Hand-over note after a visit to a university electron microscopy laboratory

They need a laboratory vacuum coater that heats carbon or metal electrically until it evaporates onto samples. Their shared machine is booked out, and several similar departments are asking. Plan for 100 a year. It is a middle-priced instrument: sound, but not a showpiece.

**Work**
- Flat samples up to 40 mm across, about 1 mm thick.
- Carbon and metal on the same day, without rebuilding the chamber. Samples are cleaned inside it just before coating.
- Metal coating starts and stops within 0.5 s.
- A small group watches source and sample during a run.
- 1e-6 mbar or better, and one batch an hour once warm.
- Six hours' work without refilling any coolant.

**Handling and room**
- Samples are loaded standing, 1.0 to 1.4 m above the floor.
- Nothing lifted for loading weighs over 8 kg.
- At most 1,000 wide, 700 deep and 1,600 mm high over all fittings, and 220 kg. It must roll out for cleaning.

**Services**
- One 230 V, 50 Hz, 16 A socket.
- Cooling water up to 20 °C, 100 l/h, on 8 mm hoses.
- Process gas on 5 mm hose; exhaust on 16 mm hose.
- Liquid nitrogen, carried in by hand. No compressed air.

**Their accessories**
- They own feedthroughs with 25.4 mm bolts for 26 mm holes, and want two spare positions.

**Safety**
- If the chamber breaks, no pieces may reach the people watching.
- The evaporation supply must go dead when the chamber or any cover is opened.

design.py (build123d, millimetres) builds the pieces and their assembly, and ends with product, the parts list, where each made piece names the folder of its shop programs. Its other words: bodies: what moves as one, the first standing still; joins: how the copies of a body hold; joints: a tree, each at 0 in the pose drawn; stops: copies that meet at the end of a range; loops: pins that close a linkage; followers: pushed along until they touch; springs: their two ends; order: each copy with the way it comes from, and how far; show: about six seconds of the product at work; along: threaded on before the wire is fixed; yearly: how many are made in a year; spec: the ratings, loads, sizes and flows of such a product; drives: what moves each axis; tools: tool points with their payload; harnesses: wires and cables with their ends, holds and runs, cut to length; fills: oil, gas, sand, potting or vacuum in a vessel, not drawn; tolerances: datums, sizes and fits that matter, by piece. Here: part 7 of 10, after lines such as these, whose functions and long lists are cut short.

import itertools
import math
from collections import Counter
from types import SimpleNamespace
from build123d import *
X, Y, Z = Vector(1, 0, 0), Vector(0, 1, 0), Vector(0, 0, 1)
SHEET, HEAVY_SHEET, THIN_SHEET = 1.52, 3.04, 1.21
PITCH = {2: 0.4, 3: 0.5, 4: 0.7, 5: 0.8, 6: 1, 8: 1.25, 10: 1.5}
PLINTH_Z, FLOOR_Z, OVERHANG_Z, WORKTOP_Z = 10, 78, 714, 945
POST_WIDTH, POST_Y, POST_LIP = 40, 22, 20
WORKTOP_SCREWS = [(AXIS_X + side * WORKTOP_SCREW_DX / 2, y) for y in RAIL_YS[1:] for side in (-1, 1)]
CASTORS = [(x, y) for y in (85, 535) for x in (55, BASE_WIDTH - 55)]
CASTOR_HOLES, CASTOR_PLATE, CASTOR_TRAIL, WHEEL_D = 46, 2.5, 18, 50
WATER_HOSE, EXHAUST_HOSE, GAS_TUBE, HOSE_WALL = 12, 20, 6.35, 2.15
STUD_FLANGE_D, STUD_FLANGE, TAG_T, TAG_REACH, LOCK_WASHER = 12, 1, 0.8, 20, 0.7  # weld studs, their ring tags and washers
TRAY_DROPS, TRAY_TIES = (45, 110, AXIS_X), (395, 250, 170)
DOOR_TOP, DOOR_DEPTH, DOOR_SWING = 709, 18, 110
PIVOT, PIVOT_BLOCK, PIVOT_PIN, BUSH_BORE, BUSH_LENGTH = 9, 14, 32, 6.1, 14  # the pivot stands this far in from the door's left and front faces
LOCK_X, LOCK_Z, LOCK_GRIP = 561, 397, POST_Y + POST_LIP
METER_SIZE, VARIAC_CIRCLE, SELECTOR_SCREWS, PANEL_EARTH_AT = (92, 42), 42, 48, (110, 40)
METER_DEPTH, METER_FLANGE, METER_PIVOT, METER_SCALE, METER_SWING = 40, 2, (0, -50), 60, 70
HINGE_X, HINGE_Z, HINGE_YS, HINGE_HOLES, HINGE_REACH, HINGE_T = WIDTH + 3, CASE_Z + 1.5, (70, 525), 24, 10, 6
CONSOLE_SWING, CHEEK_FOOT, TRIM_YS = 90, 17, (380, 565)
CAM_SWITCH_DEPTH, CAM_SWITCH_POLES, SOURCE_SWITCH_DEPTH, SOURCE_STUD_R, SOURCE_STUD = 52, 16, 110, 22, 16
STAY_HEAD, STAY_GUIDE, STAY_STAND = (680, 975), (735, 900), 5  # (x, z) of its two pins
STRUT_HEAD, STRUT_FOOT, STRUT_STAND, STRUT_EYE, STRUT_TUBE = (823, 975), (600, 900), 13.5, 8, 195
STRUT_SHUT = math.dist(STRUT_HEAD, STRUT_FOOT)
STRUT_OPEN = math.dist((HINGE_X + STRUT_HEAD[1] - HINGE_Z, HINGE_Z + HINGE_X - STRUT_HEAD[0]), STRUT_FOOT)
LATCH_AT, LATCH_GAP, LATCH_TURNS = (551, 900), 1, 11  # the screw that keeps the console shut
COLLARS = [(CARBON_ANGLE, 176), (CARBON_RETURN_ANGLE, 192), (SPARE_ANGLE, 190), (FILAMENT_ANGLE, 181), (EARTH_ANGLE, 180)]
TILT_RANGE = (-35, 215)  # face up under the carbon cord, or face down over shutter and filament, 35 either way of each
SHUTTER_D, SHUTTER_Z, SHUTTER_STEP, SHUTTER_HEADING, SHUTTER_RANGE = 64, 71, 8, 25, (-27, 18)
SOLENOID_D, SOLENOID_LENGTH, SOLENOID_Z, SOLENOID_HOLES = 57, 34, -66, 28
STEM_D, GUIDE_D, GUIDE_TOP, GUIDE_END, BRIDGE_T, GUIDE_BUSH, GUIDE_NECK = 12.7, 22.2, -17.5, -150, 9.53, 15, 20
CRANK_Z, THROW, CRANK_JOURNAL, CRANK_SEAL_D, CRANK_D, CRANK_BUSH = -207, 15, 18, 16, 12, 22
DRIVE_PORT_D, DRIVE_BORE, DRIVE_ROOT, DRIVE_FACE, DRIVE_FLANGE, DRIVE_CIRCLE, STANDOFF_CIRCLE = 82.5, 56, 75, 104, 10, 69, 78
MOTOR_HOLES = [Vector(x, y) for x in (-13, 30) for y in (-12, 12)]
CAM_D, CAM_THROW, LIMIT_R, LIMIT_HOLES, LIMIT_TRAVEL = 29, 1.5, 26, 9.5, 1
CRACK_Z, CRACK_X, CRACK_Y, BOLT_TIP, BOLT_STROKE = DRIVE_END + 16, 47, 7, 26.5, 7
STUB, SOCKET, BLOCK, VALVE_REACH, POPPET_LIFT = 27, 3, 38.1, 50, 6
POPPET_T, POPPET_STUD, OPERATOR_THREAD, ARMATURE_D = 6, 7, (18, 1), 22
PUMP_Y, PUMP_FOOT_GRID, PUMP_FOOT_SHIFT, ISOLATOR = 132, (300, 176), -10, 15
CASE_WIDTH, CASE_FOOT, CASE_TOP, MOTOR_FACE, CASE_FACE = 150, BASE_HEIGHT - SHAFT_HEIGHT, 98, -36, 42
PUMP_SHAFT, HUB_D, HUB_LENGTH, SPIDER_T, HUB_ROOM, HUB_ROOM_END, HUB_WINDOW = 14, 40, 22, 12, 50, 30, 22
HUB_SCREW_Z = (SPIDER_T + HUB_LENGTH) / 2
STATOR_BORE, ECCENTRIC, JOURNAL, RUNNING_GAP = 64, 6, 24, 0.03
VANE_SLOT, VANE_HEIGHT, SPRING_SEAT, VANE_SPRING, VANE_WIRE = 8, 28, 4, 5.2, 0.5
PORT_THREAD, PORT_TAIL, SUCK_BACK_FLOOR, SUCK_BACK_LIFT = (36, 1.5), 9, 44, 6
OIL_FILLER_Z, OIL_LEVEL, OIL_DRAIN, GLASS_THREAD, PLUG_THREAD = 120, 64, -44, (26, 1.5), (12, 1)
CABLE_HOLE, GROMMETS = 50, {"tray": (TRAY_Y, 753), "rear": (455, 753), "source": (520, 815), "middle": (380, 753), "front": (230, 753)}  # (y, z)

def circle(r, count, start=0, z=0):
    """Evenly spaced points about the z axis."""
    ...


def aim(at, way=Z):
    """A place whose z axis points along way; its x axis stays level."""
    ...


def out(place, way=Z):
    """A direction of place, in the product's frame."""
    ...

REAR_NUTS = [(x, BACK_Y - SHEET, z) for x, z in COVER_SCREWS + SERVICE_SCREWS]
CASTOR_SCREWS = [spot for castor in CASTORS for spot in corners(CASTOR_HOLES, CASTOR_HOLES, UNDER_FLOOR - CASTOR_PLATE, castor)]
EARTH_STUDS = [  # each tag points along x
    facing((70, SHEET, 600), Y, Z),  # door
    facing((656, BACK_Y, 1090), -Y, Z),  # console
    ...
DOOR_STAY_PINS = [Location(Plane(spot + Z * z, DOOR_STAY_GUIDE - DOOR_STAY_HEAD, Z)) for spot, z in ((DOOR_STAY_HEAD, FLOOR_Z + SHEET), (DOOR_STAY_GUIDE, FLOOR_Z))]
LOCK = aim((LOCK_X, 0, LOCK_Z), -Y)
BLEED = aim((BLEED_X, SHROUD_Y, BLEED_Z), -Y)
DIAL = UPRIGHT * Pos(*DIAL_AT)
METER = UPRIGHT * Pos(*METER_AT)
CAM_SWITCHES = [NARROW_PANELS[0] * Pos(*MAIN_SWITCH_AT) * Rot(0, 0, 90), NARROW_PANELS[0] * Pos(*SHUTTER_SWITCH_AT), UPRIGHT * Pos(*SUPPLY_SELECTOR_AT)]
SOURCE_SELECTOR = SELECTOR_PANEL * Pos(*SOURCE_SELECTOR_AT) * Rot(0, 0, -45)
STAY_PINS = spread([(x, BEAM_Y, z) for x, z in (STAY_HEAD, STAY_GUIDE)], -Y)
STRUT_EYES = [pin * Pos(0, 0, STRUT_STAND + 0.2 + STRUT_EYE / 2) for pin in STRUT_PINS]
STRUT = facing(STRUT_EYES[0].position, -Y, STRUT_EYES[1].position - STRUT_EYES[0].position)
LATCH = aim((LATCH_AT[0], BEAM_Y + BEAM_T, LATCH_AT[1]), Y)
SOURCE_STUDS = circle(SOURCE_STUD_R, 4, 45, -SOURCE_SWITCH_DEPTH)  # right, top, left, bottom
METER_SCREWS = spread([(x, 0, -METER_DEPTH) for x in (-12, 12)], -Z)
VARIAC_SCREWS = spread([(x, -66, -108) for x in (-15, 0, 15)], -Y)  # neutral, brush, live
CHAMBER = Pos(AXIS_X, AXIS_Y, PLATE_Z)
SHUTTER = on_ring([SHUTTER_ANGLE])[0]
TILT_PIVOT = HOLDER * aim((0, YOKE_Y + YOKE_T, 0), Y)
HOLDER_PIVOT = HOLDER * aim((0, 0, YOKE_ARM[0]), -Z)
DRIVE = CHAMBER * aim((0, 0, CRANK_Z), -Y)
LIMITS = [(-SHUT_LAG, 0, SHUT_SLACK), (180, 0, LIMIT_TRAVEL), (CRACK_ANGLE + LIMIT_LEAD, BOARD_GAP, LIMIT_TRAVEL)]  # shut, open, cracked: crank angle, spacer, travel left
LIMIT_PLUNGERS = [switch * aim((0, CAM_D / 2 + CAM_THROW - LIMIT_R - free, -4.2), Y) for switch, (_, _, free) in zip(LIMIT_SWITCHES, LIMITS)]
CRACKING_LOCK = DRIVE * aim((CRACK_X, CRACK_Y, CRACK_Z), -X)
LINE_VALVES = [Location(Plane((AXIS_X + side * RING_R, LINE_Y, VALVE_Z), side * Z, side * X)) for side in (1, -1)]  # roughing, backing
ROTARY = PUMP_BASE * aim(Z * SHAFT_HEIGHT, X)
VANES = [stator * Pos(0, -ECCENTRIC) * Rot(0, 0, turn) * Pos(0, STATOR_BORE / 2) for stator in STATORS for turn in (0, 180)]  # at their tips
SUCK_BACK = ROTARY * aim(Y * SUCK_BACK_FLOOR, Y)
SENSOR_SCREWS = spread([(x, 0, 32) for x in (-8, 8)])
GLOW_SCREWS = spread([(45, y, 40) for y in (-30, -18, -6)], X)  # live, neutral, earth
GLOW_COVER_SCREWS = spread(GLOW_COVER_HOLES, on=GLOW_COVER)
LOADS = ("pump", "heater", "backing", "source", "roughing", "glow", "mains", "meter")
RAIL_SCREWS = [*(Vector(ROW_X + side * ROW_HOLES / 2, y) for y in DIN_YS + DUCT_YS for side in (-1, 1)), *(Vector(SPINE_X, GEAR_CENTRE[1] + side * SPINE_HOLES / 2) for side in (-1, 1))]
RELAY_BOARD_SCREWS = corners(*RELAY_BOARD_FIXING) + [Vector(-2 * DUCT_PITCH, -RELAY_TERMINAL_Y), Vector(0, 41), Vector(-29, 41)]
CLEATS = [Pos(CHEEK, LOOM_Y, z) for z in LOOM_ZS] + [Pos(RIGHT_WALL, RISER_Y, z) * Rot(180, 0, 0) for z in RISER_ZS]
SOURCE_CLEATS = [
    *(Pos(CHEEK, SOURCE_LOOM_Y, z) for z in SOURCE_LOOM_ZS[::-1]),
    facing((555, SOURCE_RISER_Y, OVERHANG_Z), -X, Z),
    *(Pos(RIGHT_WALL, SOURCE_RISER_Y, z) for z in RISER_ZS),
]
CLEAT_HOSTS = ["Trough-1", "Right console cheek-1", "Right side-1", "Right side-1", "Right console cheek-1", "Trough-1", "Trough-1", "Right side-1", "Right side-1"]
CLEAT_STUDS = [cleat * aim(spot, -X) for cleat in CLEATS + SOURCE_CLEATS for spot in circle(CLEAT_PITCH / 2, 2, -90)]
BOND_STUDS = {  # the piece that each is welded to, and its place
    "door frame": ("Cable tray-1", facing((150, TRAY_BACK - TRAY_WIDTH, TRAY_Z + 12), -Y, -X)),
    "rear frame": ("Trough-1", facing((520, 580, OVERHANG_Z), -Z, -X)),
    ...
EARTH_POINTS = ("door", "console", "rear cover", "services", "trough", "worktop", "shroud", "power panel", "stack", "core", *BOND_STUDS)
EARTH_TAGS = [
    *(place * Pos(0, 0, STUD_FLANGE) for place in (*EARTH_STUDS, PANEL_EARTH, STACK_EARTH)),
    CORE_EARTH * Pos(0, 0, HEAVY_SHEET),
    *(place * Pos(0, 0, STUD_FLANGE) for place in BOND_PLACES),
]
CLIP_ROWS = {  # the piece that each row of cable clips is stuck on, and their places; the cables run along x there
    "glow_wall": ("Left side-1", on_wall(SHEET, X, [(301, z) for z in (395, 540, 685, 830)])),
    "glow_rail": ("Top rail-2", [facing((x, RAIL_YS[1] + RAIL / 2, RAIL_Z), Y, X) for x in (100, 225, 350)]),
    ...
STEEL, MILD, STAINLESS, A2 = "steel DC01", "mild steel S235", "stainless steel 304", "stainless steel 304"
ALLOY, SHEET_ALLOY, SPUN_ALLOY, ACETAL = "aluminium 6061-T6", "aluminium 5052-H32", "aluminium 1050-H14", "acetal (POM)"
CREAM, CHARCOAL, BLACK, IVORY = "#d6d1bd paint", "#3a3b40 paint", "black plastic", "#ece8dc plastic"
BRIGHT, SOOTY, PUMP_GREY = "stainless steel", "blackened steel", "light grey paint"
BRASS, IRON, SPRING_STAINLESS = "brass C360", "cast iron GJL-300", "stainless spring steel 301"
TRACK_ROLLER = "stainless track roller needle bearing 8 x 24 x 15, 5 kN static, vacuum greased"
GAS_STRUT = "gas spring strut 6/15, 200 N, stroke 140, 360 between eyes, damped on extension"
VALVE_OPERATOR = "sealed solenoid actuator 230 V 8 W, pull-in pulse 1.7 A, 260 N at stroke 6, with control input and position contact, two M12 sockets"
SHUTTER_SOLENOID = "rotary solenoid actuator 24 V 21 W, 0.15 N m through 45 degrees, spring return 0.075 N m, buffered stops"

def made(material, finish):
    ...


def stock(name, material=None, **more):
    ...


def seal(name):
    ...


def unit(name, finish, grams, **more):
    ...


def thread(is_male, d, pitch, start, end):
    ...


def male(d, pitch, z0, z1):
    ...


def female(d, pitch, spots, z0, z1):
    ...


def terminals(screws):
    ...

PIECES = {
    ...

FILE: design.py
    "Door switch": unit("door interlock plunger switch 24 V 3 A, snap-in", BLACK, 8, material="PA6"),
    "Lock body": unit("quarter-turn lock M22, grip 42", "black paint", 45, threads=male(22, 1.5, 0, -30)),
    "Lock spindle": unit("quarter-turn lock M22, grip 42", "black paint", 40, threads=female(5, 0.8, [(0, 0)], -LOCK_GRIP - HEAVY_SHEET, -LOCK_GRIP + 8)),
    "Lock cam": made(STEEL, "zinc steel"),
    "Wide washer": unit("wide washer ISO 7093 M5", BRIGHT, 1.5, material=A2),
    "Console wrap": made(STEEL, CREAM),
    "Console handle": unit("recessed handle 102 x 44, snap-in", BLACK, 22, material="PA6"),
    "Left console cheek": made(STEEL, CREAM),
    "Right console cheek": made(STEEL, CREAM),
    "Panel frame": made(STEEL, CREAM),
    "Switch panel": made(SHEET_ALLOY, CHARCOAL),
    "Narrow blanking panel": made(SHEET_ALLOY, CHARCOAL),
    "Controller panel": made(SHEET_ALLOY, CHARCOAL),
    "Wide blanking panel": made(SHEET_ALLOY, CHARCOAL),
    "Power panel": made(SHEET_ALLOY, CHARCOAL),
    "Selector panel": made(SHEET_ALLOY, CHARCOAL),
    "Panel screw": stock("ISO7380 M3x8", finish="blackened steel"),
    "Ammeter": unit("panel ammeter 0 to 100 A for a 5 A current transformer, snap-in", "white plastic", 110, material="PC", threads=terminals(METER_SCREWS)),
    "Ammeter bezel": unit("push-on meter bezel 98 x 48 with window", BLACK, 4, material="PC"),
    "Ammeter pointer": unit("panel ammeter 0 to 100 A for a 5 A current transformer, snap-in", BLACK, 0.01, material="PC"),
    "Ammeter window": unit("push-on meter bezel 98 x 48 with window", "clear", 4.5, material="PC"),
    "Fuse holder": unit("fuse holder with fuse 250 V T5 A, snap-in", BLACK, 8, material="PA6"),
    "Trip button": unit("thermal trip 250 V 4 A, snap-in", "grey plastic", 9, material="PA6"),
    "Reset button": unit("push button 24 V 1 A, snap-in", "#b0343c plastic", 4, material="PA6"),
    "Panel lamp": unit("indicator lamp 24 V 0.3 W, snap-in", BLACK, 2, material="PA6"),
    "Variable transformer": unit("variable transformer 230 V 4 A", "dark grey paint", 3700, threads=female(4, 0.7, circle(VARIAC_CIRCLE / 2, 3, 90), -HEAVY_SHEET, -15) + terminals(VARIAC_SCREWS)),
    "Variable transformer spindle": unit("variable transformer 230 V 4 A", BRIGHT, 17),
    "Dial knob": made("ABS", BLACK),
    "Dial skirt": made(SHEET_ALLOY, "white paint"),
    "Cam switch": unit("rotary cam switch 250 V 20 A with detents", "grey plastic", 75, threads=male(10, 0.75, -HEAVY_SHEET, 4) + female(3, 0.5, circle(SELECTOR_SCREWS / 2, 2), -HEAVY_SHEET, -HEAVY_SHEET - 5)),
    "Cam switch spindle": unit("rotary cam switch 250 V 20 A with detents", BRIGHT, 8),
    "Bar knob": made(ACETAL, BLACK),
    "Source switch": unit("four-way rotary switch 100 A with detents", "grey plastic", 620, threads=male(16, 1, -HEAVY_SHEET, 4) + [thread(True, 8, PITCH[8], spot, spot - Z * SOURCE_STUD) for spot in SOURCE_STUDS]),
    "Source switch spindle": unit("four-way rotary switch 100 A with detents", BRIGHT, 25),
    "Panel nut": unit("panel nut M16x1", "zinc steel", 3, threads=female(16, 1, [(0, 0)], 0, 3)),
    "Lever knob": made(ACETAL, BLACK),
    "Controller bezel": made(ALLOY, "#45464c paint"),
    "Keypad": unit("self-adhesive membrane keypad, 8 keys, 5 V", "#45464c plastic", 3, material="PET"),
    "Key": unit("self-adhesive key top 18 x 18", "#d8d8da plastic", 0.3, material="PC"),
    "Display": unit("display module 2 x 20 characters 5 V 0.5 W", "#2f6272 plastic", 55),
    "Light pipe": unit("press-fit light pipe 3 x 16", "light grey plastic", 0.2, material="PC"),
    "Controller board": made("FR4", "green plastic"),
    "Board spacer": unit("spacer 6 x 3.2 x 7", "brass", 1),
    "Fixed hinge leaf": unit("surface hinge 40 x 32", "black paint", 22, material="zinc"),
    "Moving hinge leaf": unit("surface hinge 40 x 32", "black paint", 20, material="zinc"),
    "Hinge bar": made(MILD, CREAM),
    "Trough beam": made(MILD, CREAM),
    "Console beam": made(MILD, CREAM),
    "Hinge screw": stock("ISO7380 M4x12", finish="blackened steel"),
    "Console buffer": unit("self-adhesive rubber buffer 10 x 3", "black rubber", 0.3, material="rubber"),
    "Console switch": unit("cover interlock plunger switch 24 V 3 A, snap-in", BLACK, 7, material="PA6"),
    "Stay": made(STEEL, "zinc steel"),
    "Stay pin": made(MILD, CREAM),
    "Strut pin": made(MILD, CREAM),
    "Gas strut tube": unit(GAS_STRUT, "black paint", 95),
    "Gas strut rod": unit(GAS_STRUT, "chrome", 50),
    "Latch tongue": made(STEEL, CREAM),
    "Console screw": stock("ISO4762 M6x10"),
    "Edge trim": unit("self-adhesive edge protector for 1.5 mm sheet, 185 long", BLACK, 3.6, material="PVC"),
    "Retaining screw": stock("ISO7380 M5x8", A2),
    "Baseplate": made(STAINLESS, BRIGHT),
    "Pillar": made(STAINLESS, BRIGHT),
    "Base screw": stock("ISO4762 M8x16", A2),
    "Blanking plug": made(STAINLESS, BRIGHT),
    "Leadthrough body": made(STAINLESS, BRIGHT),
    "Earth electrode": made(STAINLESS, BRIGHT),
    "Shutter gland": made(STAINLESS, BRIGHT),
    "Gland O-ring": seal("ORING 26x2"),
    "Gland ring": made(STAINLESS, BRIGHT),
    "Gland washer": made(STAINLESS, BRIGHT),
    "Gland nut": stock("ISO4035 M16x1.5"),
    "Leadthrough insulator": made("PEEK", IVORY),
    "Stem spring washer": unit("disc spring washer DIN 2093 A16, 16 x 8.2 x 0.9", BRIGHT, 1, material=SPRING_STAINLESS),
    "Insulator O-ring": seal("ORING 11x2"),
    "Stem O-ring": seal("ORING 8x2"),
    "Leadthrough stem": made("copper", "nickel"),
    "Leadthrough bush": made("phenolic laminate", "#7a4a2a plastic"),
    "Terminal nut": stock("ISO4032 M8", finish="brass"),
    "Cable lug": unit("right-angle cable lug 25 mm2, M8", "copper", 12, material="copper"),
    "Post socket": made(STAINLESS, BRIGHT),
    "Electrode post": made(STAINLESS, BRIGHT),
    "Post collar": made(STAINLESS, BRIGHT),
    "Short set screw": stock("ISO4026 M4x5", A2),
    "Earth boss": made(STAINLESS, BRIGHT),
    "Small gland": made("nickel alloy Kovar", BRIGHT),
    "Small gland O-ring": seal("ORING 13x2"),
    "Small gland ring": made(STAINLESS, BRIGHT),
    "Glow insulator": made("ceramic Al2O3", IVORY),
    "Glow pin": made("nickel alloy Kovar", BRIGHT),
    "Glow shield": made(STAINLESS, BRIGHT),
    "Sensor insulator": made("ceramic Al2O3", IVORY),
    "Sensor pin": made("nickel alloy Kovar", BRIGHT),
    "Pin cap": made(STAINLESS, BRIGHT),
    "Tripod foot": made(STAINLESS, BRIGHT),
    "Tripod post": made(STAINLESS, BRIGHT),
    "Tall post": made(STAINLESS, BRIGHT),
    "Baffle clamp": made(STAINLESS, BRIGHT),
    "Baffle": made(STAINLESS, BRIGHT),
    "Tilt housing": made(ALLOY, "aluminium"),
    "Tilt housing screw": stock("ISO4026 M6x6", finish="blackened steel"),
    "Tilt stop pin": stock("ISO2338 3x10", A2),
    "Holder yoke": made(STAINLESS, BRIGHT),
    "Holder arm": made(STAINLESS, BRIGHT),
    "Work holder": made(ALLOY, "aluminium"),
    "Specimen clip": {**made(SPRING_STAINLESS, BRIGHT), "flexible": True},
    "Holder thermistor": unit("glass-sealed thermistor 10 kohm, M4 stud, one side on its case", BRIGHT, 2, material=STAINLESS, threads=male(4, 0.7, 0, -5)),
    "Wave washer": stock("DIN137 M8", "stainless spring steel 301"),
    "Shutter shaft": made(STAINLESS, BRIGHT),
    "Shutter O-ring": seal("ORING 5.5x1.5"),
    "Shutter thrust washer": made("PTFE", IVORY),
    "Shutter": made(STAINLESS, BRIGHT),
    "Shutter coupling": made(BRASS, "brass"),
    "Solenoid bracket": made(STEEL, "zinc steel"),
    "Shutter solenoid": unit(SHUTTER_SOLENOID, "zinc steel", 550, threads=female(3, 0.5, circle(SOLENOID_HOLES / 2, 2, 90), 0, -6)),
    "Shutter solenoid shaft": unit(SHUTTER_SOLENOID, BRIGHT, 9),
    "Solenoid screw": stock("ISO4017 M3x8"),
    "Arm clamp": made(STAINLESS, BRIGHT),
    "Arm clamp screw": made(STAINLESS, BRIGHT),
    "Post nut": made(STAINLESS, BRIGHT),
    "Thumb screw": made("copper", "copper"),
    "Source arm": made("brass C260", "brass"),
    "Arm knob": made(STAINLESS, SOOTY),
    "Cord spool": made(STAINLESS, SOOTY),
    "Spool screw": stock("ISO7380 M3x30", A2),
    "Source insulator": made("ceramic machinable", IVORY),
    "Long panel screw": stock("ISO7380 M3x16", A2),
    "Cord pin": made(STAINLESS, SOOTY),
    "Carbon cord": unit("carbon fibre cord 1.5 mm", "black rubber", 0.1, flexible=True),
    "Leg clamp": made(STAINLESS, BRIGHT),
    "Filament leg": made("copper", "nickel"),
    "Clamping screw": stock("ISO7380 M3x5", A2),
    "Filament": unit("tungsten basket filament 6 V 40 A", BRIGHT, 2, material="tungsten"),
    "Bell jar": made("borosilicate glass 3.3", "clear"),
    "Jar gasket": unit("L-section bell jar gasket 317", "#b9bdc2 rubber", 110, material="rubber FKM"),
    "Guard wall": made("PC", "clear"),
    "Guard strap": made("PC", "clear"),
    "Guard lid": made("PC", "clear"),
    "Guard rivet": stock("RIVET 3x5.5", finish="aluminium"),
    "Housing flange": made(STAINLESS, BRIGHT),
    "Housing tube": made(STAINLESS, BRIGHT),
    "Trap flange": made(STAINLESS, BRIGHT),
    "Housing screw": stock("ISO4762 M6x20", A2),
    "Valve bridge": made(STAINLESS, BRIGHT),
    "Stem guide": made(STAINLESS, BRIGHT),
    "Guide bush": made("phosphor bronze", "bronze"),
    "Crank bush": made("phosphor bronze", "bronze"),
    "Drive port": made(STAINLESS, BRIGHT),
    "Reservoir shell": made(STAINLESS, BRIGHT),
    "Reservoir lid": made(STAINLESS, BRIGHT),
    "Trap shield": made(STAINLESS, BRIGHT),
    "Filler tube": made(STAINLESS, BRIGHT),
    "Vent tube": made(STAINLESS, BRIGHT),
    "Vent cowl": made("PTFE", IVORY),
    "Lagging": unit("closed-cell cryogenic pipe insulation 13 x 9 x 250", "black rubber", 10, material="foam"),
    "Filler cup": made("PTFE", BLACK),
    "Valve disc": made(STAINLESS, BRIGHT),
    "Valve O-ring": seal("ORING 158x4"),
    "Valve stem": made(STAINLESS, BRIGHT),
    "Valve yoke": made("stainless steel 17-4PH", BRIGHT),
    "Drive housing": made(ALLOY, "aluminium"),
    "Drive O-ring": seal("ORING 51x3"),
    "Bearing plate": made(STAINLESS, BRIGHT),
    "Flange screw": stock("ISO4762 M5x20", A2),
    "Crankshaft": made(STAINLESS, BRIGHT),
    "Crank bearing outer": stock("BEARING 6001"),
    "Crank bearing inner": stock("BEARING 6001"),
    "Shim washer": unit("shim washer DIN 988 8 x 14 x 1.5", BRIGHT, 1, material=STAINLESS),
    "Roller inner": unit(TRACK_ROLLER, BRIGHT, 14, material="stainless steel 440C"),
    "Roller outer": unit(TRACK_ROLLER, BRIGHT, 27, material="stainless steel 440C"),
    "Valve cam": made(BRASS, "brass"),
    "Hub screw": stock("ISO4026 M5x10", A2),
    "Motor standoff": unit("hexagon standoff M5 x 36, male to female", "zinc steel", 20, threads=male(5, 0.8, 0, -8) + female(5, 0.8, [(0, 0)], 36, 26)),
    "Motor plate": made(STEEL, "zinc steel"),
    "Bracket screw": stock("ISO4762 M5x12"),
    "Valve motor": unit("worm-geared DC motor 24 V 15 W, 3 rpm, 8 N m, self-locking", "zinc steel", 340, threads=female(4, 0.7, MOTOR_HOLES, 0, 8)),
    "Valve motor shaft": unit("worm-geared DC motor 24 V 15 W, 3 rpm, 8 N m, self-locking", BRIGHT, 18),
    "Button screw": stock("ISO7380 M4x10"),
    "Limit switch": unit("subminiature limit switch 24 V 3 A", BLACK, 2, material="PA6"),
    "Limit plunger": unit("subminiature limit switch 24 V 3 A", "#b0343c plastic", 0.1, material="PA6"),
    "Limit switch screw": stock("ISO4762 M2x16"),
    "Stop peg": stock("ISO2338 6x18"),
    "Cracking solenoid": unit("solenoid shot bolt actuator 24 V 7 W, stroke 7, spring return, with position contact", "zinc steel", 160, threads=male(16, 1, 0, 12)),
    "Cracking bolt": unit("solenoid shot bolt actuator 24 V 7 W, stroke 7, spring return, with position contact", BRIGHT, 24),
    "Pump flange": made(STAINLESS, BRIGHT),
    "Pump centring ring": unit("ISO160 centring ring", "aluminium", 30, material=ALLOY),
    "Pump O-ring": seal("ORING 157x5.3"),
    "Pump outer ring": made(ALLOY, "aluminium"),
    "Flange bolt": stock("ISO4017 M10x50"),
    "Flange nut": stock("ISO4032 M10"),
    "Pump body": made(STAINLESS, BRIGHT),
    "Boiler base": made(STAINLESS, BRIGHT),
    "Backing arm": made(STAINLESS, BRIGHT),
    "Condenser sleeve": made(BRASS, "brass"),
    "Arm baffle": made(STAINLESS, BRIGHT),
    "Cooling coil": made("copper", "copper"),
    "Thermostat pad": made("copper", "copper"),
    "Pump thermostat": unit("thermal cut-out switch 250 V 10 A, M4 stud, insulated terminals", "aluminium", 10, threads=male(4, 0.7, 0, -6)),
    "Ready switch": unit("thermal snap switch 24 V 3 A, closes at 150 C, M4 stud", "aluminium", 10, threads=male(4, 0.7, 0, -6)),
    "Pump heater": unit("heating plate 230 V 850 W with thermal fuse", "aluminium", 600),
    "Heater cover": made(STAINLESS, BRIGHT),
    "Grommet": unit("high-temperature silicone grommet 12 x 7", "#a5452c rubber", 1, material="silicone"),
    "Lower chimney": made(SPUN_ALLOY, "aluminium"),
    "Middle chimney": made(SPUN_ALLOY, "aluminium"),
    "Upper chimney": made(SPUN_ALLOY, "aluminium"),
    "Jet cap": made(ALLOY, "aluminium"),
    "Jet tie rod": unit("stainless threaded rod M6 x 315", BRIGHT, 56, material=A2, threads=male(6, 1, 0, 315)),
    "Port neck": made(STAINLESS, BRIGHT),
    "Flange stub": made(STAINLESS, BRIGHT),
    "Long flange stub": made(STAINLESS, BRIGHT),
    "Gauge stub": made(STAINLESS, BRIGHT),
    "Chamber manifold": made(STAINLESS, BRIGHT),
    "Down pipe": made(STAINLESS, BRIGHT),
    "Roughing pipe": made(STAINLESS, BRIGHT),
    "Manifold spacer": made(ALLOY, "aluminium"),
    "Manifold screw": stock("ISO4762 M5x50"),
    "Backing manifold": made(STAINLESS, BRIGHT),
    "Manifold hanger": made(STEEL, "zinc steel"),
    "Line valve body": made(STAINLESS, BRIGHT),
    "Valve stub": made(STAINLESS, BRIGHT),
    "Poppet": made(STAINLESS, BRIGHT),
    "Poppet O-ring": seal("ORING 23x1.5"),
    "Poppet spring": made(SPRING_STAINLESS, BRIGHT),
    "Valve bonnet": made(ALLOY, "aluminium"),
    "Bonnet O-ring": seal("ORING 32.5x2"),
    "Lid screw": stock("ISO4762 M4x14", A2),
    "Valve solenoid": unit(VALVE_OPERATOR, "black paint", 900, threads=male(*OPERATOR_THREAD, 0, -10)),
    "Valve plunger": unit(VALVE_OPERATOR, BRIGHT, 115, threads=male(5, 0.8, 0, -POPPET_STUD)),
    "Air admit valve": unit("air admit solenoid valve 24 V 6 W with sintered filter", "black paint", 150, threads=male(12, 1, 0, -7.5)),
    "Gas admit valve": unit("gas admit solenoid valve 24 V 6 W", "black paint", 150, threads=male(12, 1, 0, -7.5)),
    "Vacuum switch": unit("vacuum interlock switch 24 V 3 A", "aluminium", 120, threads=male(12, 1, 0, -7.5)),
    "Seat O-ring": seal("ORING 12x2"),
    "Pirani gauge": unit("Pirani gauge head KF16, 24 V 1 W", "dark grey paint", 120),
    "Penning gauge": unit("Penning gauge head KF25, 2 W", "#b0343c paint", 550),
    "Flexible coupling": unit("stainless bellows coupling KF25 x 56", BRIGHT, 90, material=STAINLESS),
    "Foreline elbow": unit("stainless weld elbow 90 degrees, 25.4 x 1.7, 50.8 to each end", BRIGHT, 85, material=STAINLESS),
    "Bellows": unit("hydroformed stainless bellows with weld ends 25.4 x 80, 3 mm of travel each way", BRIGHT, 45, material=STAINLESS),
    "KF25 ring": unit("KF25 centring ring", BRIGHT, 8, material=STAINLESS),
    "KF25 O-ring": seal("ORING 28x5"),
    "KF25 clamp jaw": unit("KF25 hinged clamp with wing nut", "aluminium", 22, material=ALLOY),
    "KF25 clamp": unit("KF25 hinged clamp with wing nut", "aluminium", 35, material=ALLOY),
    "KF16 ring": unit("KF16 centring ring", BRIGHT, 4, material=STAINLESS),
    "KF16 O-ring": seal("ORING 18x5"),
    "KF16 clamp jaw": unit("KF16 hinged clamp with wing nut", "aluminium", 17, material=ALLOY),
    "KF16 clamp": unit("KF16 hinged clamp with wing nut", "aluminium", 28, material=ALLOY),
    "Pump base": made(SHEET_ALLOY, PUMP_GREY),
    "Pump housing": made(ALLOY, "aluminium"),
    "Pump side panel": made(SHEET_ALLOY, "white paint"),
    "Pump motor": unit("flange motor IEC 71 B5, 230 V 450 W, 1450 rpm, fan-cooled, with capacitor, thermal cut-out and C14 inlet", PUMP_GREY, 8200),
    "Pump motor shaft": unit("flange motor IEC 71 B5, 230 V 450 W, 1450 rpm, fan-cooled, with capacitor, thermal cut-out and C14 inlet", "steel", 115),
    "Lifting bracket": made(STEEL, "black paint"),
    "Hexagon screw": stock("ISO4017 M8x25", A2),
    "Coupling hub": unit("jaw coupling 40 x 56, bores 14, 10 N m", "aluminium", 72, material=ALLOY, threads=[thread(False, 5, 0.8, (-HUB_D / 2, 0, HUB_SCREW_Z), (-PUMP_SHAFT / 2, 0, HUB_SCREW_Z))]),
    "Coupling spider": unit("jaw coupling 40 x 56, bores 14, 10 N m", "#d9822b rubber", 7, material="rubber PU"),
    "Shaft seal": unit("radial shaft seal DIN 3760 14 x 30 x 7", "#6b4226 rubber", 6, material="rubber FKM"),
    "Wide seat O-ring": seal("ORING 18x2"),
    "Ballast O-ring": seal("ORING 4x2"),
    "Front plate": made(IRON, "cast iron"),
    "First stator": made(IRON, "cast iron"),
    "Middle plate": made(IRON, "cast iron"),
    "Second stator": made(IRON, "cast iron"),
    "End plate": made(IRON, "cast iron"),
    "Front dowel": stock("ISO2338 8x28"),
    "Rear dowel": stock("ISO2338 8x60"),
    "Cartridge screw": stock("ISO4762 M8x170"),
    "First rotor": made("alloy steel 42CrMo4", "steel"),
    "Second rotor": made("alloy steel 42CrMo4", "steel"),
    "First vane": made("phenolic laminate", "#7a4a2a plastic"),
    "Second vane": made("phenolic laminate", "#7a4a2a plastic"),
    "Vane spring": made("spring steel", "steel"),
    "Exhaust flap": made("stainless spring steel 301", BRIGHT),
    "Flap stop": made(STAINLESS, BRIGHT),
    "Oil box gasket": made("rubber NBR", "black rubber"),
    "Oil box": made("aluminium A356", PUMP_GREY),
    "Sight glass": unit("oil sight glass M26x1.5", "aluminium", 18, threads=male(*GLASS_THREAD, 0, -8)),
    "Oil plug": unit("screw plug DIN 910 M12x1", "zinc steel", 19, threads=male(*PLUG_THREAD, 0, -8)),
    "Ballast valve": unit("air bleed valve M12x1 with knob, check ball and hose tail", BLACK, 24, threads=male(*PLUG_THREAD, 0, -8)),
    "Suck-back disc": made("PTFE", IVORY),
    "Pump vent valve": unit("air admit solenoid valve 230 V 6 W, normally open, with sintered filter", "black paint", 150, threads=male(12, 1, 0, -7.5)),
    "Port boss": made(STAINLESS, BRIGHT),
    "Port O-ring": seal("ORING 36x2"),
    "Pump isolator": unit("rubber-metal mount 25 x 15, M6", "black paint", 22, threads=male(6, 1, 0, -8) + female(6, 1, [(0, 0)], ISOLATOR, ISOLATOR - 9)),
    "Trap base": made(STAINLESS, BRIGHT),
    "Trap body": made(STAINLESS, BRIGHT),
    "Trap collar": made(STAINLESS, BRIGHT),
    "Trap basket": made(STAINLESS, BRIGHT),
    "Basket filter": unit("stainless filter disc 61 x 1.7, 40 micron mesh sintered on a slotted plate", BRIGHT, 25, material=STAINLESS),
    "Trap lid": made(ALLOY, "aluminium"),
    "Trap O-ring": seal("ORING 78.5x2"),
    "Mist filter": unit("oil mist filter KF25", "light grey paint", 700),
    "Water feed hose": unit("braided water hose 8 x 12 x 520, 10 bar", "black rubber", 42, material="rubber EPDM", tube=WATER_HOSE),
    "Water return hose": unit("braided water hose 8 x 12 x 400, 10 bar", "black rubber", 32, material="rubber EPDM", tube=WATER_HOSE),
    "Exhaust hose": unit("oil-proof hose 16 x 20 x 640", "black rubber", 92, material="rubber NBR", tube=EXHAUST_HOSE),
    "Water hose clip": unit("stepless ear clip 10.8 to 13.3", BRIGHT, 2, material=STAINLESS),
    "Exhaust hose clip": unit("stepless ear clip 17.8 to 21", BRIGHT, 3, material=STAINLESS),
    "Core E": made("electrical steel M400-50A", "steel"),
    "Core I": made("electrical steel M400-50A", "steel"),
    "Coil former": made("insulation winding", "#c9b56a plastic"),
    "Primary winding": made("copper winding", "copper"),
    "Secondary winding": made("copper winding", "copper"),
    "Winding barrier": made("insulation winding", "#c9b56a plastic"),
    "Boost winding": made("copper winding", "copper"),
    "Core frame": made(STEEL, "zinc steel"),
    "Core spacer": made(ALLOY, "aluminium"),
    "Terminal board": made("phenolic laminate", "#7a4a2a plastic"),
    "Terminal stud": stock("ISO4017 M8x25", finish="brass"),
    "Link bar": made("copper ETP", "tin"),
    "Primary block": unit("two-pole barrier terminal block 250 V 20 A", BLACK, 11, material="PA6"),
    "Primary pin": unit("two-pole barrier terminal block 250 V 20 A", "brass", 1.5, material=BRASS),
    "Core stud": unit("threaded rod M6 x 165", "zinc steel", 29, material=MILD, threads=male(6, 1, 0, 165)),
    "Plain nut": stock("ISO4032 M6", A2),
    "Glow transformer": unit("potted leakage-field transformer 230 V 150 W, 3 kV, 50 mA into a short, sealed leads", "dark grey paint", 3200, threads=terminals(GLOW_SCREWS + GLOW_COVER_SCREWS)),
    "Terminal cover": made("PC V0", "grey plastic"),
    "Terminal screw": stock("ISO7045 M4x6", finish="brass"),
    "Gear plate standoff": stock("STANDOFF M4x10"),
    "Gear plate": made(SHEET_ALLOY, "aluminium"),
    "DIN rail": unit("top-hat rail 35 x 7.5 x 282", "zinc steel", 95),
    "Cable duct": unit("slotted wiring duct 30 x 45 x 282", "grey plastic", 45, material="PVC"),
    "Spine duct": unit("slotted wiring duct 30 x 45 x 520", "grey plastic", 80, material="PVC"),
    "Duct cover": unit("wiring duct cover 30 x 282", "grey plastic", 18, material="PVC"),
    "Spine cover": unit("wiring duct cover 30 x 520", "grey plastic", 33, material="PVC"),
    "Earth terminal": unit("rail earth terminal 4 mm2", "#5a9a32 plastic", 5, material="PA6"),
    "Earth terminal bar": unit("rail earth terminal 4 mm2", "brass", 9, material=BRASS),
    "Neutral terminal": unit("rail terminal 4 mm2, 32 A, blue", "#2f5fb0 plastic", 5, material="PA6"),
    "Neutral terminal bar": unit("rail terminal 4 mm2, 32 A, blue", "brass", 4, material=BRASS),
    "Neutral bridge": unit("plug-in terminal bridge, four poles, 32 A", "copper", 5, material="copper"),
    "Load terminal": unit("three-level rail terminal 2.5 mm2", "grey plastic", 10, material="PA6"),
    "Load terminal bar": unit("three-level rail terminal 2.5 mm2", "brass", 5, material=BRASS),

    "Load earth bar": unit("three-level rail terminal 2.5 mm2", "brass", 7, material=BRASS),
    "Rail end stop": unit("rail end bracket", "dark grey plastic", 8, material="PA6"),
    "Breaker busbar": unit("insulated pin busbar for four breakers, 63 A", "copper", 20, material="copper"),
    "Busbar sleeve": unit("insulated pin busbar for four breakers, 63 A", "grey plastic", 3, material="PVC"),
    "Glow fuse": unit("rail fuse holder with fuse 250 V T0.8 A", "grey plastic", 18, material="PA6"),
    "Breaker": unit("miniature circuit breaker 230 V 6 A", "white plastic", 105, material="PA6"),
    "Contactor": unit("contactor 230 V 9 A, coil 24 V 3 W", "dark grey plastic", 260, material="PA6"),
    "Current transformer": unit("clamp-on bar current transformer 100 A to 5 A", BLACK, 180, material="PA6", threads=terminals(SENSOR_SCREWS)),
    "Power supply": unit("rail power supply 230 V to 24 V 120 W", "aluminium", 420),
    "Backup battery": unit("rail backup battery module 24 V 0.8 Ah with charger and fuse", "dark grey plastic", 800, material="ABS"),
    "Pirani module": unit("dual Pirani gauge module 24 V 3 W", "light grey plastic", 150, material="ABS"),
    "Penning module": unit("Penning gauge module 24 V 5 W, with its high-voltage lead", "light grey plastic", 240, material="ABS"),
    "Relay board": made("FR4", "green plastic"),
    "Cleat stud": unit("weld stud M6x20, flange 12", "copper", 5, material=MILD, threads=male(6, 1, STUD_FLANGE, 20)),
    "Cable clamp": made("PA6 cast", BLACK),
    "Source cable clamp": made("PA6 cast", BLACK),
}
for name, entry in PIECES.items():
    if "bought" not in entry:
        entry["folder"] = name.lower().replace(" ", "_").replace("-", "_")


def every(name, count):
    return [f"{name}-{k + 1}" for k in range(count)]


def some(name, *numbers):
    return [f"{name}-{k}" for k in numbers]


def ones(*names):
    return [f"{name}-1" for name in names]


def uses(name, **counts):
    """The copies of a standard part that serves in several places, place by place."""
    numbered = iter(every(name, sum(counts.values())))
    return SimpleNamespace(**{place: list(itertools.islice(numbered, count)) for place, count in counts.items()})


def join(kind, host, *guests):
    return [[guest, host, kind] for guest in guests]


def pairs(kind, guests, hosts):
    return [[guest, host, kind] for guest, host in zip(guests, hosts)]


def hinge(name, on, place, travel=None, **more):
    """Turns the body of that name about the z axis of place."""
    return {"name": name, "type": "hinge", "on": on, "moves": name, "at": place.position, "axis": Plane(place).z_dir, **({"range": travel} if travel else {}), **more}


def slide(name, on, place, travel, **more):
    return {**hinge(name, on, place, travel, **more), "type": "slide"}


def put(move, *names):
    """One step; move leads from the place outward, or is a list of such moves."""
    if isinstance(move, list):
        return {"put": names, "path": move}
    return {"put": names, "from": move.normalized(), "travel": move.length}


def group(name, first, *steps):
    return {"group": name, "steps": [{"put": [first]}, *steps]}


def each(names, places, move):
    return [put(out(place, move), name) for name, place in zip(names, places)]


COVER_SCREW = uses("Cover screw", rear=len(REAR_NUTS), worktop=len(WORKTOP_SCREWS), rails=len(RAIL_SCREWS))
FLOOR_SCREW = uses("Floor screw", castors=len(CASTOR_SCREWS), pump=4, glow_transformer=4)
PANEL_SCREW = uses("Panel screw", slope=24, upright=8, supply_switch=2)
BUTTON_SCREW = uses("Button screw", dial=3, valve_motor=4, front_panel=2, rear_panel=2, primary_block=2, gear_plate=4)
CAP_SCREW = uses("Cap screw", shroud=4, shutter=1, legs=2, flaps=4)
LID_SCREW = uses("Lid screw", bonnets=8, trap=4, terminal_cover=2)
RETAINING_SCREW = uses("Retaining screw", stay=2, strut=2, holder=2)
SET_SCREW = uses("Set screw", bleed_knob=1, pivot=1, knobs=5, baffle=3)
SHORT_SET_SCREW = uses("Short set screw", collars=len(COLLARS), coupling=2, leg_clamps=2)
BASE_SCREW = uses("Base screw", pillars=4, heater=1, pump=4)
BRACKET_SCREW = uses("Bracket screw", stay=1, lock=1, motor_plate=4, hanger=2)
TERMINAL_SCREW = uses("Terminal screw", ammeter=2, variable_transformer=3, current_transformer=2, glow_transformer=3)
PLAIN_NUT = uses("Plain nut", earth=len(EARTH_TAGS), jet=1, core=4, cleats=len(CLEAT_STUDS))
CLINCH_NUT = uses("Clinch nut", rear=len(REAR_NUTS), shroud=4)
BULKHEAD_NUT = uses("Bulkhead nut", water=2, glands=3)
TERMINAL_NUT = uses("Terminal nut", gas_nozzle=1, stems=4, lugs=5, studs=3, supply=3, link=1, selector=4)
PLAIN_WASHER = uses("Plain washer", pivot=1, core=4, cleats=len(CLEAT_STUDS))
WIDE_WASHER = uses("Wide washer", lock=1, stay=2, strut=2, holder=2)
BOARD_SPACER = uses("Board spacer", controller=4, limit=2, relays=len(RELAY_BOARD_SCREWS))
CABLE_LUG = uses("Cable lug", baseplate=5, secondary=2, link=2, selector=4)
CABLE_BUSH = uses("Cable bush", wall=len(GROMMETS), tray=len(TRAY_DROPS))
SEAT_O_RING = uses("Seat O-ring", manifold=3, filler=1, drain=1, ballast=1, vent=1)
HEXAGON_SCREW = uses("Hexagon screw", roller=1, pump_motor=4)
HUB_SCREW = uses("Hub screw", cam=2, coupling=2)
FLANGE_SCREW = uses("Flange screw", drive=4, oil_box=6)
LONG_PANEL_SCREW = uses("Long panel screw", controller=4, insulator=1, relays=len(RELAY_BOARD_SCREWS))
SMALL_PANEL_NUT = uses("Small panel nut", bleed_valve=1, switches=3)
CLAMPING_SCREW = uses("Clamping screw", specimen=2, filament=2)
SMALL_GLAND_O_RING = uses("Small gland O-ring", baseplate=3, crank=2)
CABLE_CLIP = vars(uses("Cable clip", **{row: len(places) for row, (_, places) in CLIP_ROWS.items()}))
CONSOLE_CLIP_ROWS = ("main_cheek", "main_frame", "link", "power_cheek", "power_frame", "switches")
CABINET_CLIP_ROWS = [row for row in CLIP_ROWS if row not in (*CONSOLE_CLIP_ROWS, "selector", "gearbox", "top_board")]
CLEAT_COPIES = every("Cable clamp", len(CLEATS)) + every("Source cable clamp", len(SOURCE_CLEATS))
BOND_STUD = dict(zip(BOND_STUDS, every("Earth stud", len(EARTH_STUDS) + 1 + len(BOND_STUDS))[-len(BOND_STUDS):]))
EARTH_STUD = dict(zip(EARTH_POINTS, [*every("Earth stud", len(EARTH_STUDS)), "Panel earth stud-1", "Earth stud-8", "Core earth stud-1", *BOND_STUD.values()]))
EARTH_JOINT = {point: [f"{name}-{k}" for name in ("Earth tag", "Earth washer", "Plain nut")] for k, point in enumerate(EARTH_POINTS, 1)}
SIDE_NUTS = {side: [nut for nut, (x, _, _) in zip(CLINCH_NUT.rear, REAR_NUTS) if (x < POST_WIDTH) == left] for side, left in (("Left side-1", True), ("Right side-1", False))}
LINE_VALVE_NAMES = ("roughing valve", "backing valve")
LIMIT_NAMES = ("shut limit", "open limit", "cracked limit")
VANE_COPIES = [*every("First vane", 2), *every("Second vane", 2)]

BODIES = {
    "frame": ["Floor-1"],
    "door": [*ones("Door", "Earth stud", "Lock body", "Door stay stud", "Shim washer", "Stay bush", "Door stay nut"), *EARTH_JOINT["door"], "Large panel nut-2", *every("Door bush", 2)],
    "door stay": ["Door stay-1"],
    "lock": ones("Lock spindle", "Lock cam") + BRACKET_SCREW.lock + WIDE_WASHER.lock,
    "console": [
        *ones("Console wrap", "Left console cheek", "Right console cheek", "Panel frame", "Switch panel", "Controller panel", "Power panel", "Selector panel"),
        *ones("Fuse holder", "Trip button", "Reset button", "Variable transformer", "Source switch", "Panel nut"),
        *ones("Controller bezel", "Keypad", "Display", "Controller board", "Stay pin"), WIDE_WASHER.stay[0], RETAINING_SCREW.stay[0],
        *every("Narrow blanking panel", 2), *every("Wide blanking panel", 2), *PANEL_SCREW.slope, *PANEL_SCREW.upright, *every("Panel lamp", 2),
        *BUTTON_SCREW.dial, *every("Cam switch", 3), *SMALL_PANEL_NUT.switches, *every("Key", 8), *every("Light pipe", 4),
        *BOARD_SPACER.controller, *LONG_PANEL_SCREW.controller, *every("Moving hinge leaf", 2), "Hinge bar-2", "Console beam-1", *every("Hinge screw", 8)[4:], "Earth stud-2",
        *ones("Console handle", "Panel earth stud"), *PANEL_SCREW.supply_switch, *EARTH_JOINT["console"], *EARTH_JOINT["power panel"],
        BOND_STUD["cheek"], *EARTH_JOINT["cheek"], *CABLE_LUG.selector, *TERMINAL_NUT.selector, *(copy for row in (*CONSOLE_CLIP_ROWS, "selector") for copy in CABLE_CLIP[row]),
        *ones("Ammeter", "Ammeter bezel", "Ammeter window"), *TERMINAL_SCREW.ammeter, *TERMINAL_SCREW.variable_transformer,
        "Cable clamp-2", *some("Cleat stud", 3, 4), *PLAIN_WASHER.cleats[2:4], *PLAIN_NUT.cleats[2:4],
        "Source cable clamp-1", *some("Cleat stud", 9, 10), *PLAIN_WASHER.cleats[8:10], *PLAIN_NUT.cleats[8:10],
        *ones("Strut pin", "Latch tongue"), WIDE_WASHER.strut[0], RETAINING_SCREW.strut[0], "Edge trim-2",
    ],
    "stay": ["Stay-1"],
    "strut": ["Gas strut tube-1"],
    "strut rod": ["Gas strut rod-1"],
    "console screw": ["Console screw-1"],
    "ammeter": ["Ammeter pointer-1"],
    "power dial": [*ones("Dial knob", "Dial skirt", "Variable transformer spindle"), SET_SCREW.knobs[3]],
    **{name: [f"Bar knob-{k}", f"Cam switch spindle-{k}", SET_SCREW.knobs[k - 1]] for k, name in enumerate(("main switch", "shutter switch", "supply selector"), 1)},
    "source selector": [*ones("Lever knob", "Source switch spindle"), SET_SCREW.knobs[4]],
    "bleed knob": ones("Bleed knob", "Bleed spindle") + SET_SCREW.bleed_knob,
    "valve crank": [*ones("Crankshaft", "Crank bearing inner", "Roller inner", "Hexagon screw", "Valve cam", "Stop peg", "Valve motor shaft"), *SMALL_GLAND_O_RING.crank, *HUB_SCREW.cam],
    "valve roller": ["Roller outer-1"],
    **{name: [f"Limit plunger-{k}"] for k, name in enumerate(LIMIT_NAMES, 1)},
    "cracking lock": ["Cracking bolt-1"],
    "valve disc": [*ones("Valve disc", "Valve stem", "Valve yoke"), "Valve O-ring-2", "Shim washer-2"],
    **{name: [f"Poppet-{k}", f"Poppet O-ring-{k}", f"Valve plunger-{k}"] for k, name in enumerate(LINE_VALVE_NAMES, 1)},
    "pump rotor": [*ones("First rotor", "Second rotor", "Pump motor shaft", "Coupling spider"), *every("Coupling hub", 2), *HUB_SCREW.coupling, *every("Vane spring", 3)],
    **{f"vane {k}": [copy] for k, copy in enumerate(VANE_COPIES, 1)},
    "suck-back valve": ["Suck-back disc-1"],
    "shutter": [*ones("Shutter", "Shutter shaft", "Shutter coupling", "Shutter solenoid shaft"), *CAP_SCREW.shutter, *every("Shutter O-ring", 2), *SHORT_SET_SCREW.coupling],
    "holder tilt": ones("Holder yoke", "Holder arm"),
    "holder turn": ["Work holder-1", "Wave washer-2", WIDE_WASHER.holder[1], RETAINING_SCREW.holder[1], *every("Specimen clip", 2), *CLAMPING_SCREW.specimen],
    "jar": ones("Bell jar", "Jar gasket"),
    "guard": [*ones("Guard wall", "Guard strap", "Guard lid"), *every("Guard rivet", 6)],
    **{f"wheel {k}": [f"Castor wheel-{k}"] for k in range(1, 5)},
}

FRONT_RAIL = [*every("Earth terminal", 2), *every("Neutral terminal", 4), *some("Load terminal", 7, 8), *every("Breaker", 4), *every("Contactor", 3), "Rail end stop-1"]
REAR_RAIL = [*every("Load terminal", 6), *ones("Glow fuse", "Power supply", "Backup battery", "Pirani module", "Penning module"), *some("Rail end stop", 2, 3)]
TERMINAL_BARS = {
    **{f"{name} terminal-{k + 1}": [f"{name} terminal bar-{k + 1}"] for name, count in (("Earth", 2), ("Neutral", 4)) for k in range(count)},
    **{f"Load terminal-{k}": [*some("Load terminal bar", k, k + len(LOADS)), f"Load earth bar-{k}"] for k in range(1, len(LOADS) + 1)},
}
COIL_LAYERS = ones("Coil former", "Primary winding", "Winding barrier", "Secondary winding", "Boost winding")
KF25_HOSTS = [*some("Flange stub", 1, 2, 4), *every("Long flange stub", 2), "Flange stub-6", "Valve stub-3", *some("Flange stub", 5, 9, 7, 8)]
KF25_GUESTS = ["Penning gauge-1", "Flange stub-3", *some("Valve stub", 1, 2, 4), *some("Flexible coupling", 1, 1), *some("Flange stub", 11, 12, 10), "Mist filter-1"]
WATER_HOSES = ones("Water feed hose", "Water return hose")

JOINS = [
    # Cabinet and covers: MIG stitch and spot welds, ground flush and coated afterwards
    *join("weld", "Floor-1", "Left side-1", "Right side-1", *every("Floor rail", 2)),
    *join("weld", "Trough-1", *ones("Right side", "Fascia", "Trough back"), *every("Top rail", 4)),
    *join("weld", "Left side-1", *ones("Fascia", "Pivot block"), *every("Top rail", 4), *every("Floor rail", 2)),
    *join("weld", "Right side-1", "Switch bracket-1", *every("Floor rail", 2)),
    *join("weld", "Fascia-1", "Pivot block-2"),
    *join("weld", "Cable tray-1", *ones("Left side", "Trough")),
    *pairs("weld", every("Hinge bar", 2), ones("Trough", "Right console cheek")),
    *join("weld", "Trough beam-1", "Trough-1", "Hinge bar-1", "Stay pin-2", "Strut pin-2"),
    *join("weld", "Console beam-1", *ones("Left console cheek", "Right console cheek", "Stay pin", "Strut pin"), "Hinge bar-2"),
    *join("weld", "Left console cheek-1", "Latch tongue-1"),
    *pairs("glue", every("Edge trim", 2), ones("Trough", "Right console cheek")),
    *join("weld", "Door-1", "Earth stud-1", *every("Door bush", 2)),
    *pairs("weld", every("Earth stud", len(EARTH_STUDS))[1:], ones("Console wrap", "Rear cover", "Services panel", "Trough", "Worktop", "Shroud")),
    *([BOND_STUD[point], host, "weld"] for point, (host, _) in BOND_STUDS.items()),
    *pairs("weld", every("Cleat stud", len(CLEAT_STUDS)), [host for host in CLEAT_HOSTS for _ in range(2)]),
    *join("weld", "Trough-1", "Tie shelf-1", "Tie bar-1"),
    *pairs("weld", ["Tie bar-2"] * 3, some("Top rail", 2, 3, 4)),
    *join("weld", "Power panel-1", "Panel earth stud-1"),
    *join("weld", "Pump flange-1", "Earth stud-8", "Tie bar-3"),
    *join("press", "Core frame-2", "Core earth stud-1"),
    *join("weld", "Shroud-1", *every("Shroud cheek", 2)),
    *join("weld", "Console wrap-1", *ones("Left console cheek", "Right console cheek")),
    *join("weld", "Panel frame-1", *ones("Left console cheek", "Right console cheek")),
    *(pair for side, nuts in SIDE_NUTS.items() for pair in join("press", side, *nuts)),
    *pairs("press", CLINCH_NUT.shroud, ["Left shroud bracket-1"] * 2 + ["Right shroud bracket-1"] * 2),
    *join("press", "Door-1", "Door stay stud-1"),
    *join("press", "Trough-1", *every("Gear plate standoff", 4)),
    *join("snap", "Right side-1", "Side plug-1", "Door switch-1", *every("Door buffer", 2)),
    *join("snap", "Switch bracket-1", "Door switch-2"),
    *join("snap", "Trough-1", "Console switch-1", *CABLE_BUSH.wall),
    *join("snap", "Cable tray-1", *CABLE_BUSH.tray),
    *join("snap", "Console wrap-1", "Console handle-1"),
    *join("snap", "Services panel-1", "Mains inlet-1"),
    *join("snap", "Heater cover-1", "Grommet-3"),
    *pairs("press", WATER_HOSES * 2, ["Cooling coil-1"] * 2 + every("Water nozzle", 2)),
    *pairs("clamp", every("Water hose clip", 4), WATER_HOSES * 2),
    *join("press", "Exhaust hose-1", *ones("Mist filter", "Exhaust nozzle")),
    *pairs("clamp", every("Exhaust hose clip", 2), ["Exhaust hose-1"] * 2),
    *join("snap", "Shroud-1", "Shroud plug-1"),
    *join("snap", "Worktop-1", *every("Grommet", 2)),
    *join("glue", "Trough-1", *every("Console buffer", 2)),
    *join("rests", "Worktop-1", "Mat-1"),
    *join("rests", "Pivot block-2", "Pivot pin-2"),
    *(pair for row, (host, _) in CLIP_ROWS.items() for pair in join("glue", host, *CABLE_CLIP[row])),
    # Controls and switchgear
    *join("snap", "Power panel-1", *ones("Ammeter", "Fuse holder", "Trip button")),
    *join("press", "Ammeter-1", "Ammeter bezel-1"),
    *join("snap", "Valve disc-1", "Valve O-ring-2"),
    *join("snap", "Switch panel-1", "Reset button-1", *every("Panel lamp", 2)),
    *join("glue", "Dial knob-1", "Dial skirt-1"),
    *join("glue", "Controller bezel-1", "Keypad-1"),
    *join("glue", "Keypad-1", *every("Key", 8)),
    *join("press", "Controller bezel-1", *every("Light pipe", 4)),
    *join("solder", "Controller board-1", "Display-1"),
    *join("snap", "DIN rail-1", *FRONT_RAIL),
    *join("snap", "DIN rail-2", *REAR_RAIL),
    *pairs("press", ones("Neutral bridge", "Breaker busbar"), ones("Neutral terminal", "Breaker")),
    *join("clamp", "Link bar-1", "Current transformer-1"),
    *pairs("snap", [*every("Duct cover", 4), "Spine cover-1"], [*every("Cable duct", 4), "Spine duct-1"]),
    *pairs("glue", COIL_LAYERS[1:], COIL_LAYERS),
    # Vacuum parts: TIG welds and furnace brazes
    *join("weld", "Housing tube-1", *ones("Housing flange", "Trap flange", "Drive port", "Flange stub", "Filler tube", "Vent tube", "Trap shield")),
    *join("weld", "Reservoir shell-1", "Filler tube-1", "Vent tube-1", *every("Reservoir lid", 2)),
    *join("weld", "Valve bridge-1", "Housing flange-1", "Stem guide-1"),
    *join("weld", "Pump body-1", *ones("Pump flange", "Boiler base", "Backing arm")),
    *join("solder", "Pump body-1", "Cooling coil-1", *every("Thermostat pad", 2)),
    *join("weld", "Backing arm-1", "Flange stub-6", *every("Arm baffle", 2)),
    *join("solder", "Condenser sleeve-1", "Backing arm-1", "Cooling coil-1"),
    *join("weld", "Port neck-1", "Baseplate-1", "Flange stub-2"),
    *join("weld", "Chamber manifold-1", *ones("Down pipe", "Roughing pipe", "Gauge stub")),
    *pairs("weld", every("Bellows", 3) * 2, some("Flange stub", 3, 4, 11) + ones("Down pipe", "Roughing pipe", "Foreline elbow")),
    *join("weld", "Foreline elbow-1", "Flange stub-12"),
    *join("weld", "Backing manifold-1", "Flange stub-5", "Gauge stub-2", *every("Long flange stub", 2)),
    *pairs("weld", every("Valve stub", 4), some("Line valve body", 1, 1, 2, 2)),
    *pairs("weld", some("Flange stub", 7, 8, 9, 10), [*every("Port boss", 2), *ones("Trap body", "Trap base")]),
    *join("weld", "Trap body-1", *ones("Trap base", "Trap collar")),
    *join("weld", "Trap basket-1", "Basket filter-1"),
    *pairs("braze", [*every("Glow insulator", 2), "Sensor insulator-1"], every("Small gland", 3)),
    *pairs("braze", [*every("Glow pin", 2), "Sensor pin-1"], [*every("Glow insulator", 2), "Sensor insulator-1"]),
    *pairs("braze", every("Pin cap", 3), [*every("Glow pin", 2), "Sensor pin-1"]),
    *pairs("braze", every("Glow shield", 2), every("Small gland", 3)),
    *join("weld", "Holder yoke-1", "Holder arm-1"),
    *join("press", "Stem guide-1", *every("Guide bush", 2)),
    *join("press", "Tilt housing-1", "Tilt stop pin-1"),
    *join("press", "Filler tube-1", "Filler cup-1"),
    *join("press", "Vent tube-1", "Vent cowl-1"),
    *pairs("glue", every("Lagging", 2), ones("Filler tube", "Vent tube")),
    *join("press", "Drive housing-1", "Crank bush-1"),
    *join("press", "Valve cam-1", "Stop peg-1"),
    *pairs("clamp", every("KF25 clamp", 11) * 2 + every("KF25 clamp jaw", 11), KF25_HOSTS + KF25_GUESTS + KF25_HOSTS),
    *pairs("clamp", every("KF16 clamp", 2) * 2 + every("KF16 clamp jaw", 2), every("Pirani gauge", 2) + every("Gauge stub", 2) * 2),
    *pairs("tie", ["Carbon cord-1"] * 2, every("Cord pin", 2)),
    *join("press", "Bell jar-1", "Jar gasket-1"),
    *join("glue", "Guard wall-1", "Guard strap-1", "Guard lid-1"),
    # Rotary pump
    *join("press", "Pump housing-1", "Shaft seal-1"),
    *join("press", "Front plate-1", *every("Front dowel", 2)),
    *join("press", "Middle plate-1", *every("Rear dowel", 2)),
]

DOOR_PIVOT = aim((PIVOT, PIVOT, FLOOR_Z), -Z)
CONSOLE_PIVOT = aim((HINGE_X, HINGE_YS[0], HINGE_Z), Y)

JOINTS = [
    hinge("door", "frame", DOOR_PIVOT, [0, DOOR_SWING], after={"lock": 90}, holds_by="hand"),
    hinge("door stay", "door", DOOR_STAY_PINS[0] * Pos(0, 0, 1.6)),
    hinge("lock", "door", LOCK, [0, 90], holds_by=ones("Lock spindle", "Lock body")),
    {**hinge("console screw", "frame", LATCH, [0, 360 * LATCH_TURNS]), "type": "screw", "pitch": PITCH[6], "comes_out": True},
    hinge("console", "frame", CONSOLE_PIVOT, [0, CONSOLE_SWING], after={"console screw": 360 * LATCH_TURNS}, holds_by="hand"),
    hinge("strut", "console", STRUT_EYES[0]),
    slide("strut rod", "strut", STRUT * aim(X * (STRUT_TUBE - 10), X), [0, STRUT_OPEN - STRUT_SHUT]),
    hinge("stay", "console", STAY_PINS[0] * Pos(0, 0, STAY_STAND + 1.7)),
    hinge("power dial", "console", DIAL, [-300, 0], holds_by=ones("Variable transformer spindle", "Variable transformer")),
    hinge("ammeter", "console", METER * Pos(*METER_PIVOT, METER_FLANGE), [-METER_SWING, 0], holds_by="load"),
    hinge("main switch", "console", CAM_SWITCHES[0], [-90, 0], holds_by=["Cam switch spindle-1", "Cam switch-1"]),
    hinge("shutter switch", "console", CAM_SWITCHES[1], [-45, 45], holds_by=["Cam switch spindle-2", "Cam switch-2"]),
    hinge("supply selector", "console", CAM_SWITCHES[2], [-90, 90], holds_by=["Cam switch spindle-3", "Cam switch-3"]),
    hinge("source selector", "console", SOURCE_SELECTOR, [0, 135], holds_by=ones("Source switch spindle", "Source switch")),
    hinge("bleed knob", "frame", BLEED, [0, 300], holds_by=ones("Bleed spindle", "Bleed valve")),
    hinge("valve crank", "frame", DRIVE * Pos(0, 0, DRIVE_FACE), [0, 180]),
    hinge("valve roller", "valve crank", DRIVE * Pos(0, -THROW, 0)),
    slide("valve disc", "frame", CHAMBER * Pos(0, 0, GUIDE_TOP), [0, 2 * THROW]),
    *(slide(name, "frame", place * Pos(0, 0, 6), [free - LIMIT_TRAVEL, free]) for name, place, (_, _, free) in zip(LIMIT_NAMES, LIMIT_PLUNGERS, LIMITS)),
    slide("cracking lock", "frame", CRACKING_LOCK, [0, BOLT_STROKE]),
    *(slide(name, "frame", place, [0, POPPET_LIFT]) for name, place in zip(LINE_VALVE_NAMES, LINE_VALVES)),
    hinge("pump rotor", "frame", ROTARY * Pos(0, 0, CASE_FACE)),
    *(slide(f"vane {k + 1}", "pump rotor", place * aim((0, -VANE_HEIGHT / 2, 10), Y), [-2 * ECCENTRIC, 0] if k % 2 else [0, 2 * ECCENTRIC]) for k, place in enumerate(VANES)),
    slide("suck-back valve", "frame", SUCK_BACK, [0, SUCK_BACK_LIFT], holds_by="load"),
    hinge("shutter", "frame", SHUTTER, SHUTTER_RANGE),
    hinge("holder tilt", "frame", TILT_PIVOT, TILT_RANGE, after={"shutter": SHUTTER_RANGE[1]}, holds_by=["Wave washer-1", "Holder yoke-1"]),
    hinge("holder turn", "holder tilt", HOLDER_PIVOT, holds_by=["Wave washer-2", "Holder arm-1"]),
    slide("guard", "frame", CHAMBER, [0, 700], loose=True),
    slide("jar", "frame", CHAMBER, [0, 300], loose=True, after={"guard": 700}),
    *(hinge(f"wheel {k}", "frame", aim((x + CASTOR_TRAIL, y, WHEEL_D / 2), Y)) for k, (x, y) in enumerate(CASTORS, 1)),
]

DRIVES = [
    {"joint": "valve crank", "by": ones("Valve motor", "Valve motor shaft"), "rated": 8, "peak": 16, "speed": 18, "brake": True},
    {"joint": "cracking lock", "by": ones("Cracking solenoid", "Cracking bolt"), "rated": 5, "peak": 12, "speed": 200, "brake": False},
    {"joint": "shutter", "by": ones("Shutter solenoid", "Shutter solenoid shaft"), "rated": 0.15, "peak": 0.3, "speed": 225, "brake": False},
    *({"joint": name, "by": [f"Valve solenoid-{k}", f"Valve plunger-{k}"], "rated": 260, "peak": 300, "speed": 100, "brake": False} for k, name in enumerate(LINE_VALVE_NAMES, 1)),
    {"joint": "pump rotor", "by": ones("Pump motor", "Pump motor shaft"), "rated": 2.9, "peak": 7, "speed": 8700, "brake": False},
]
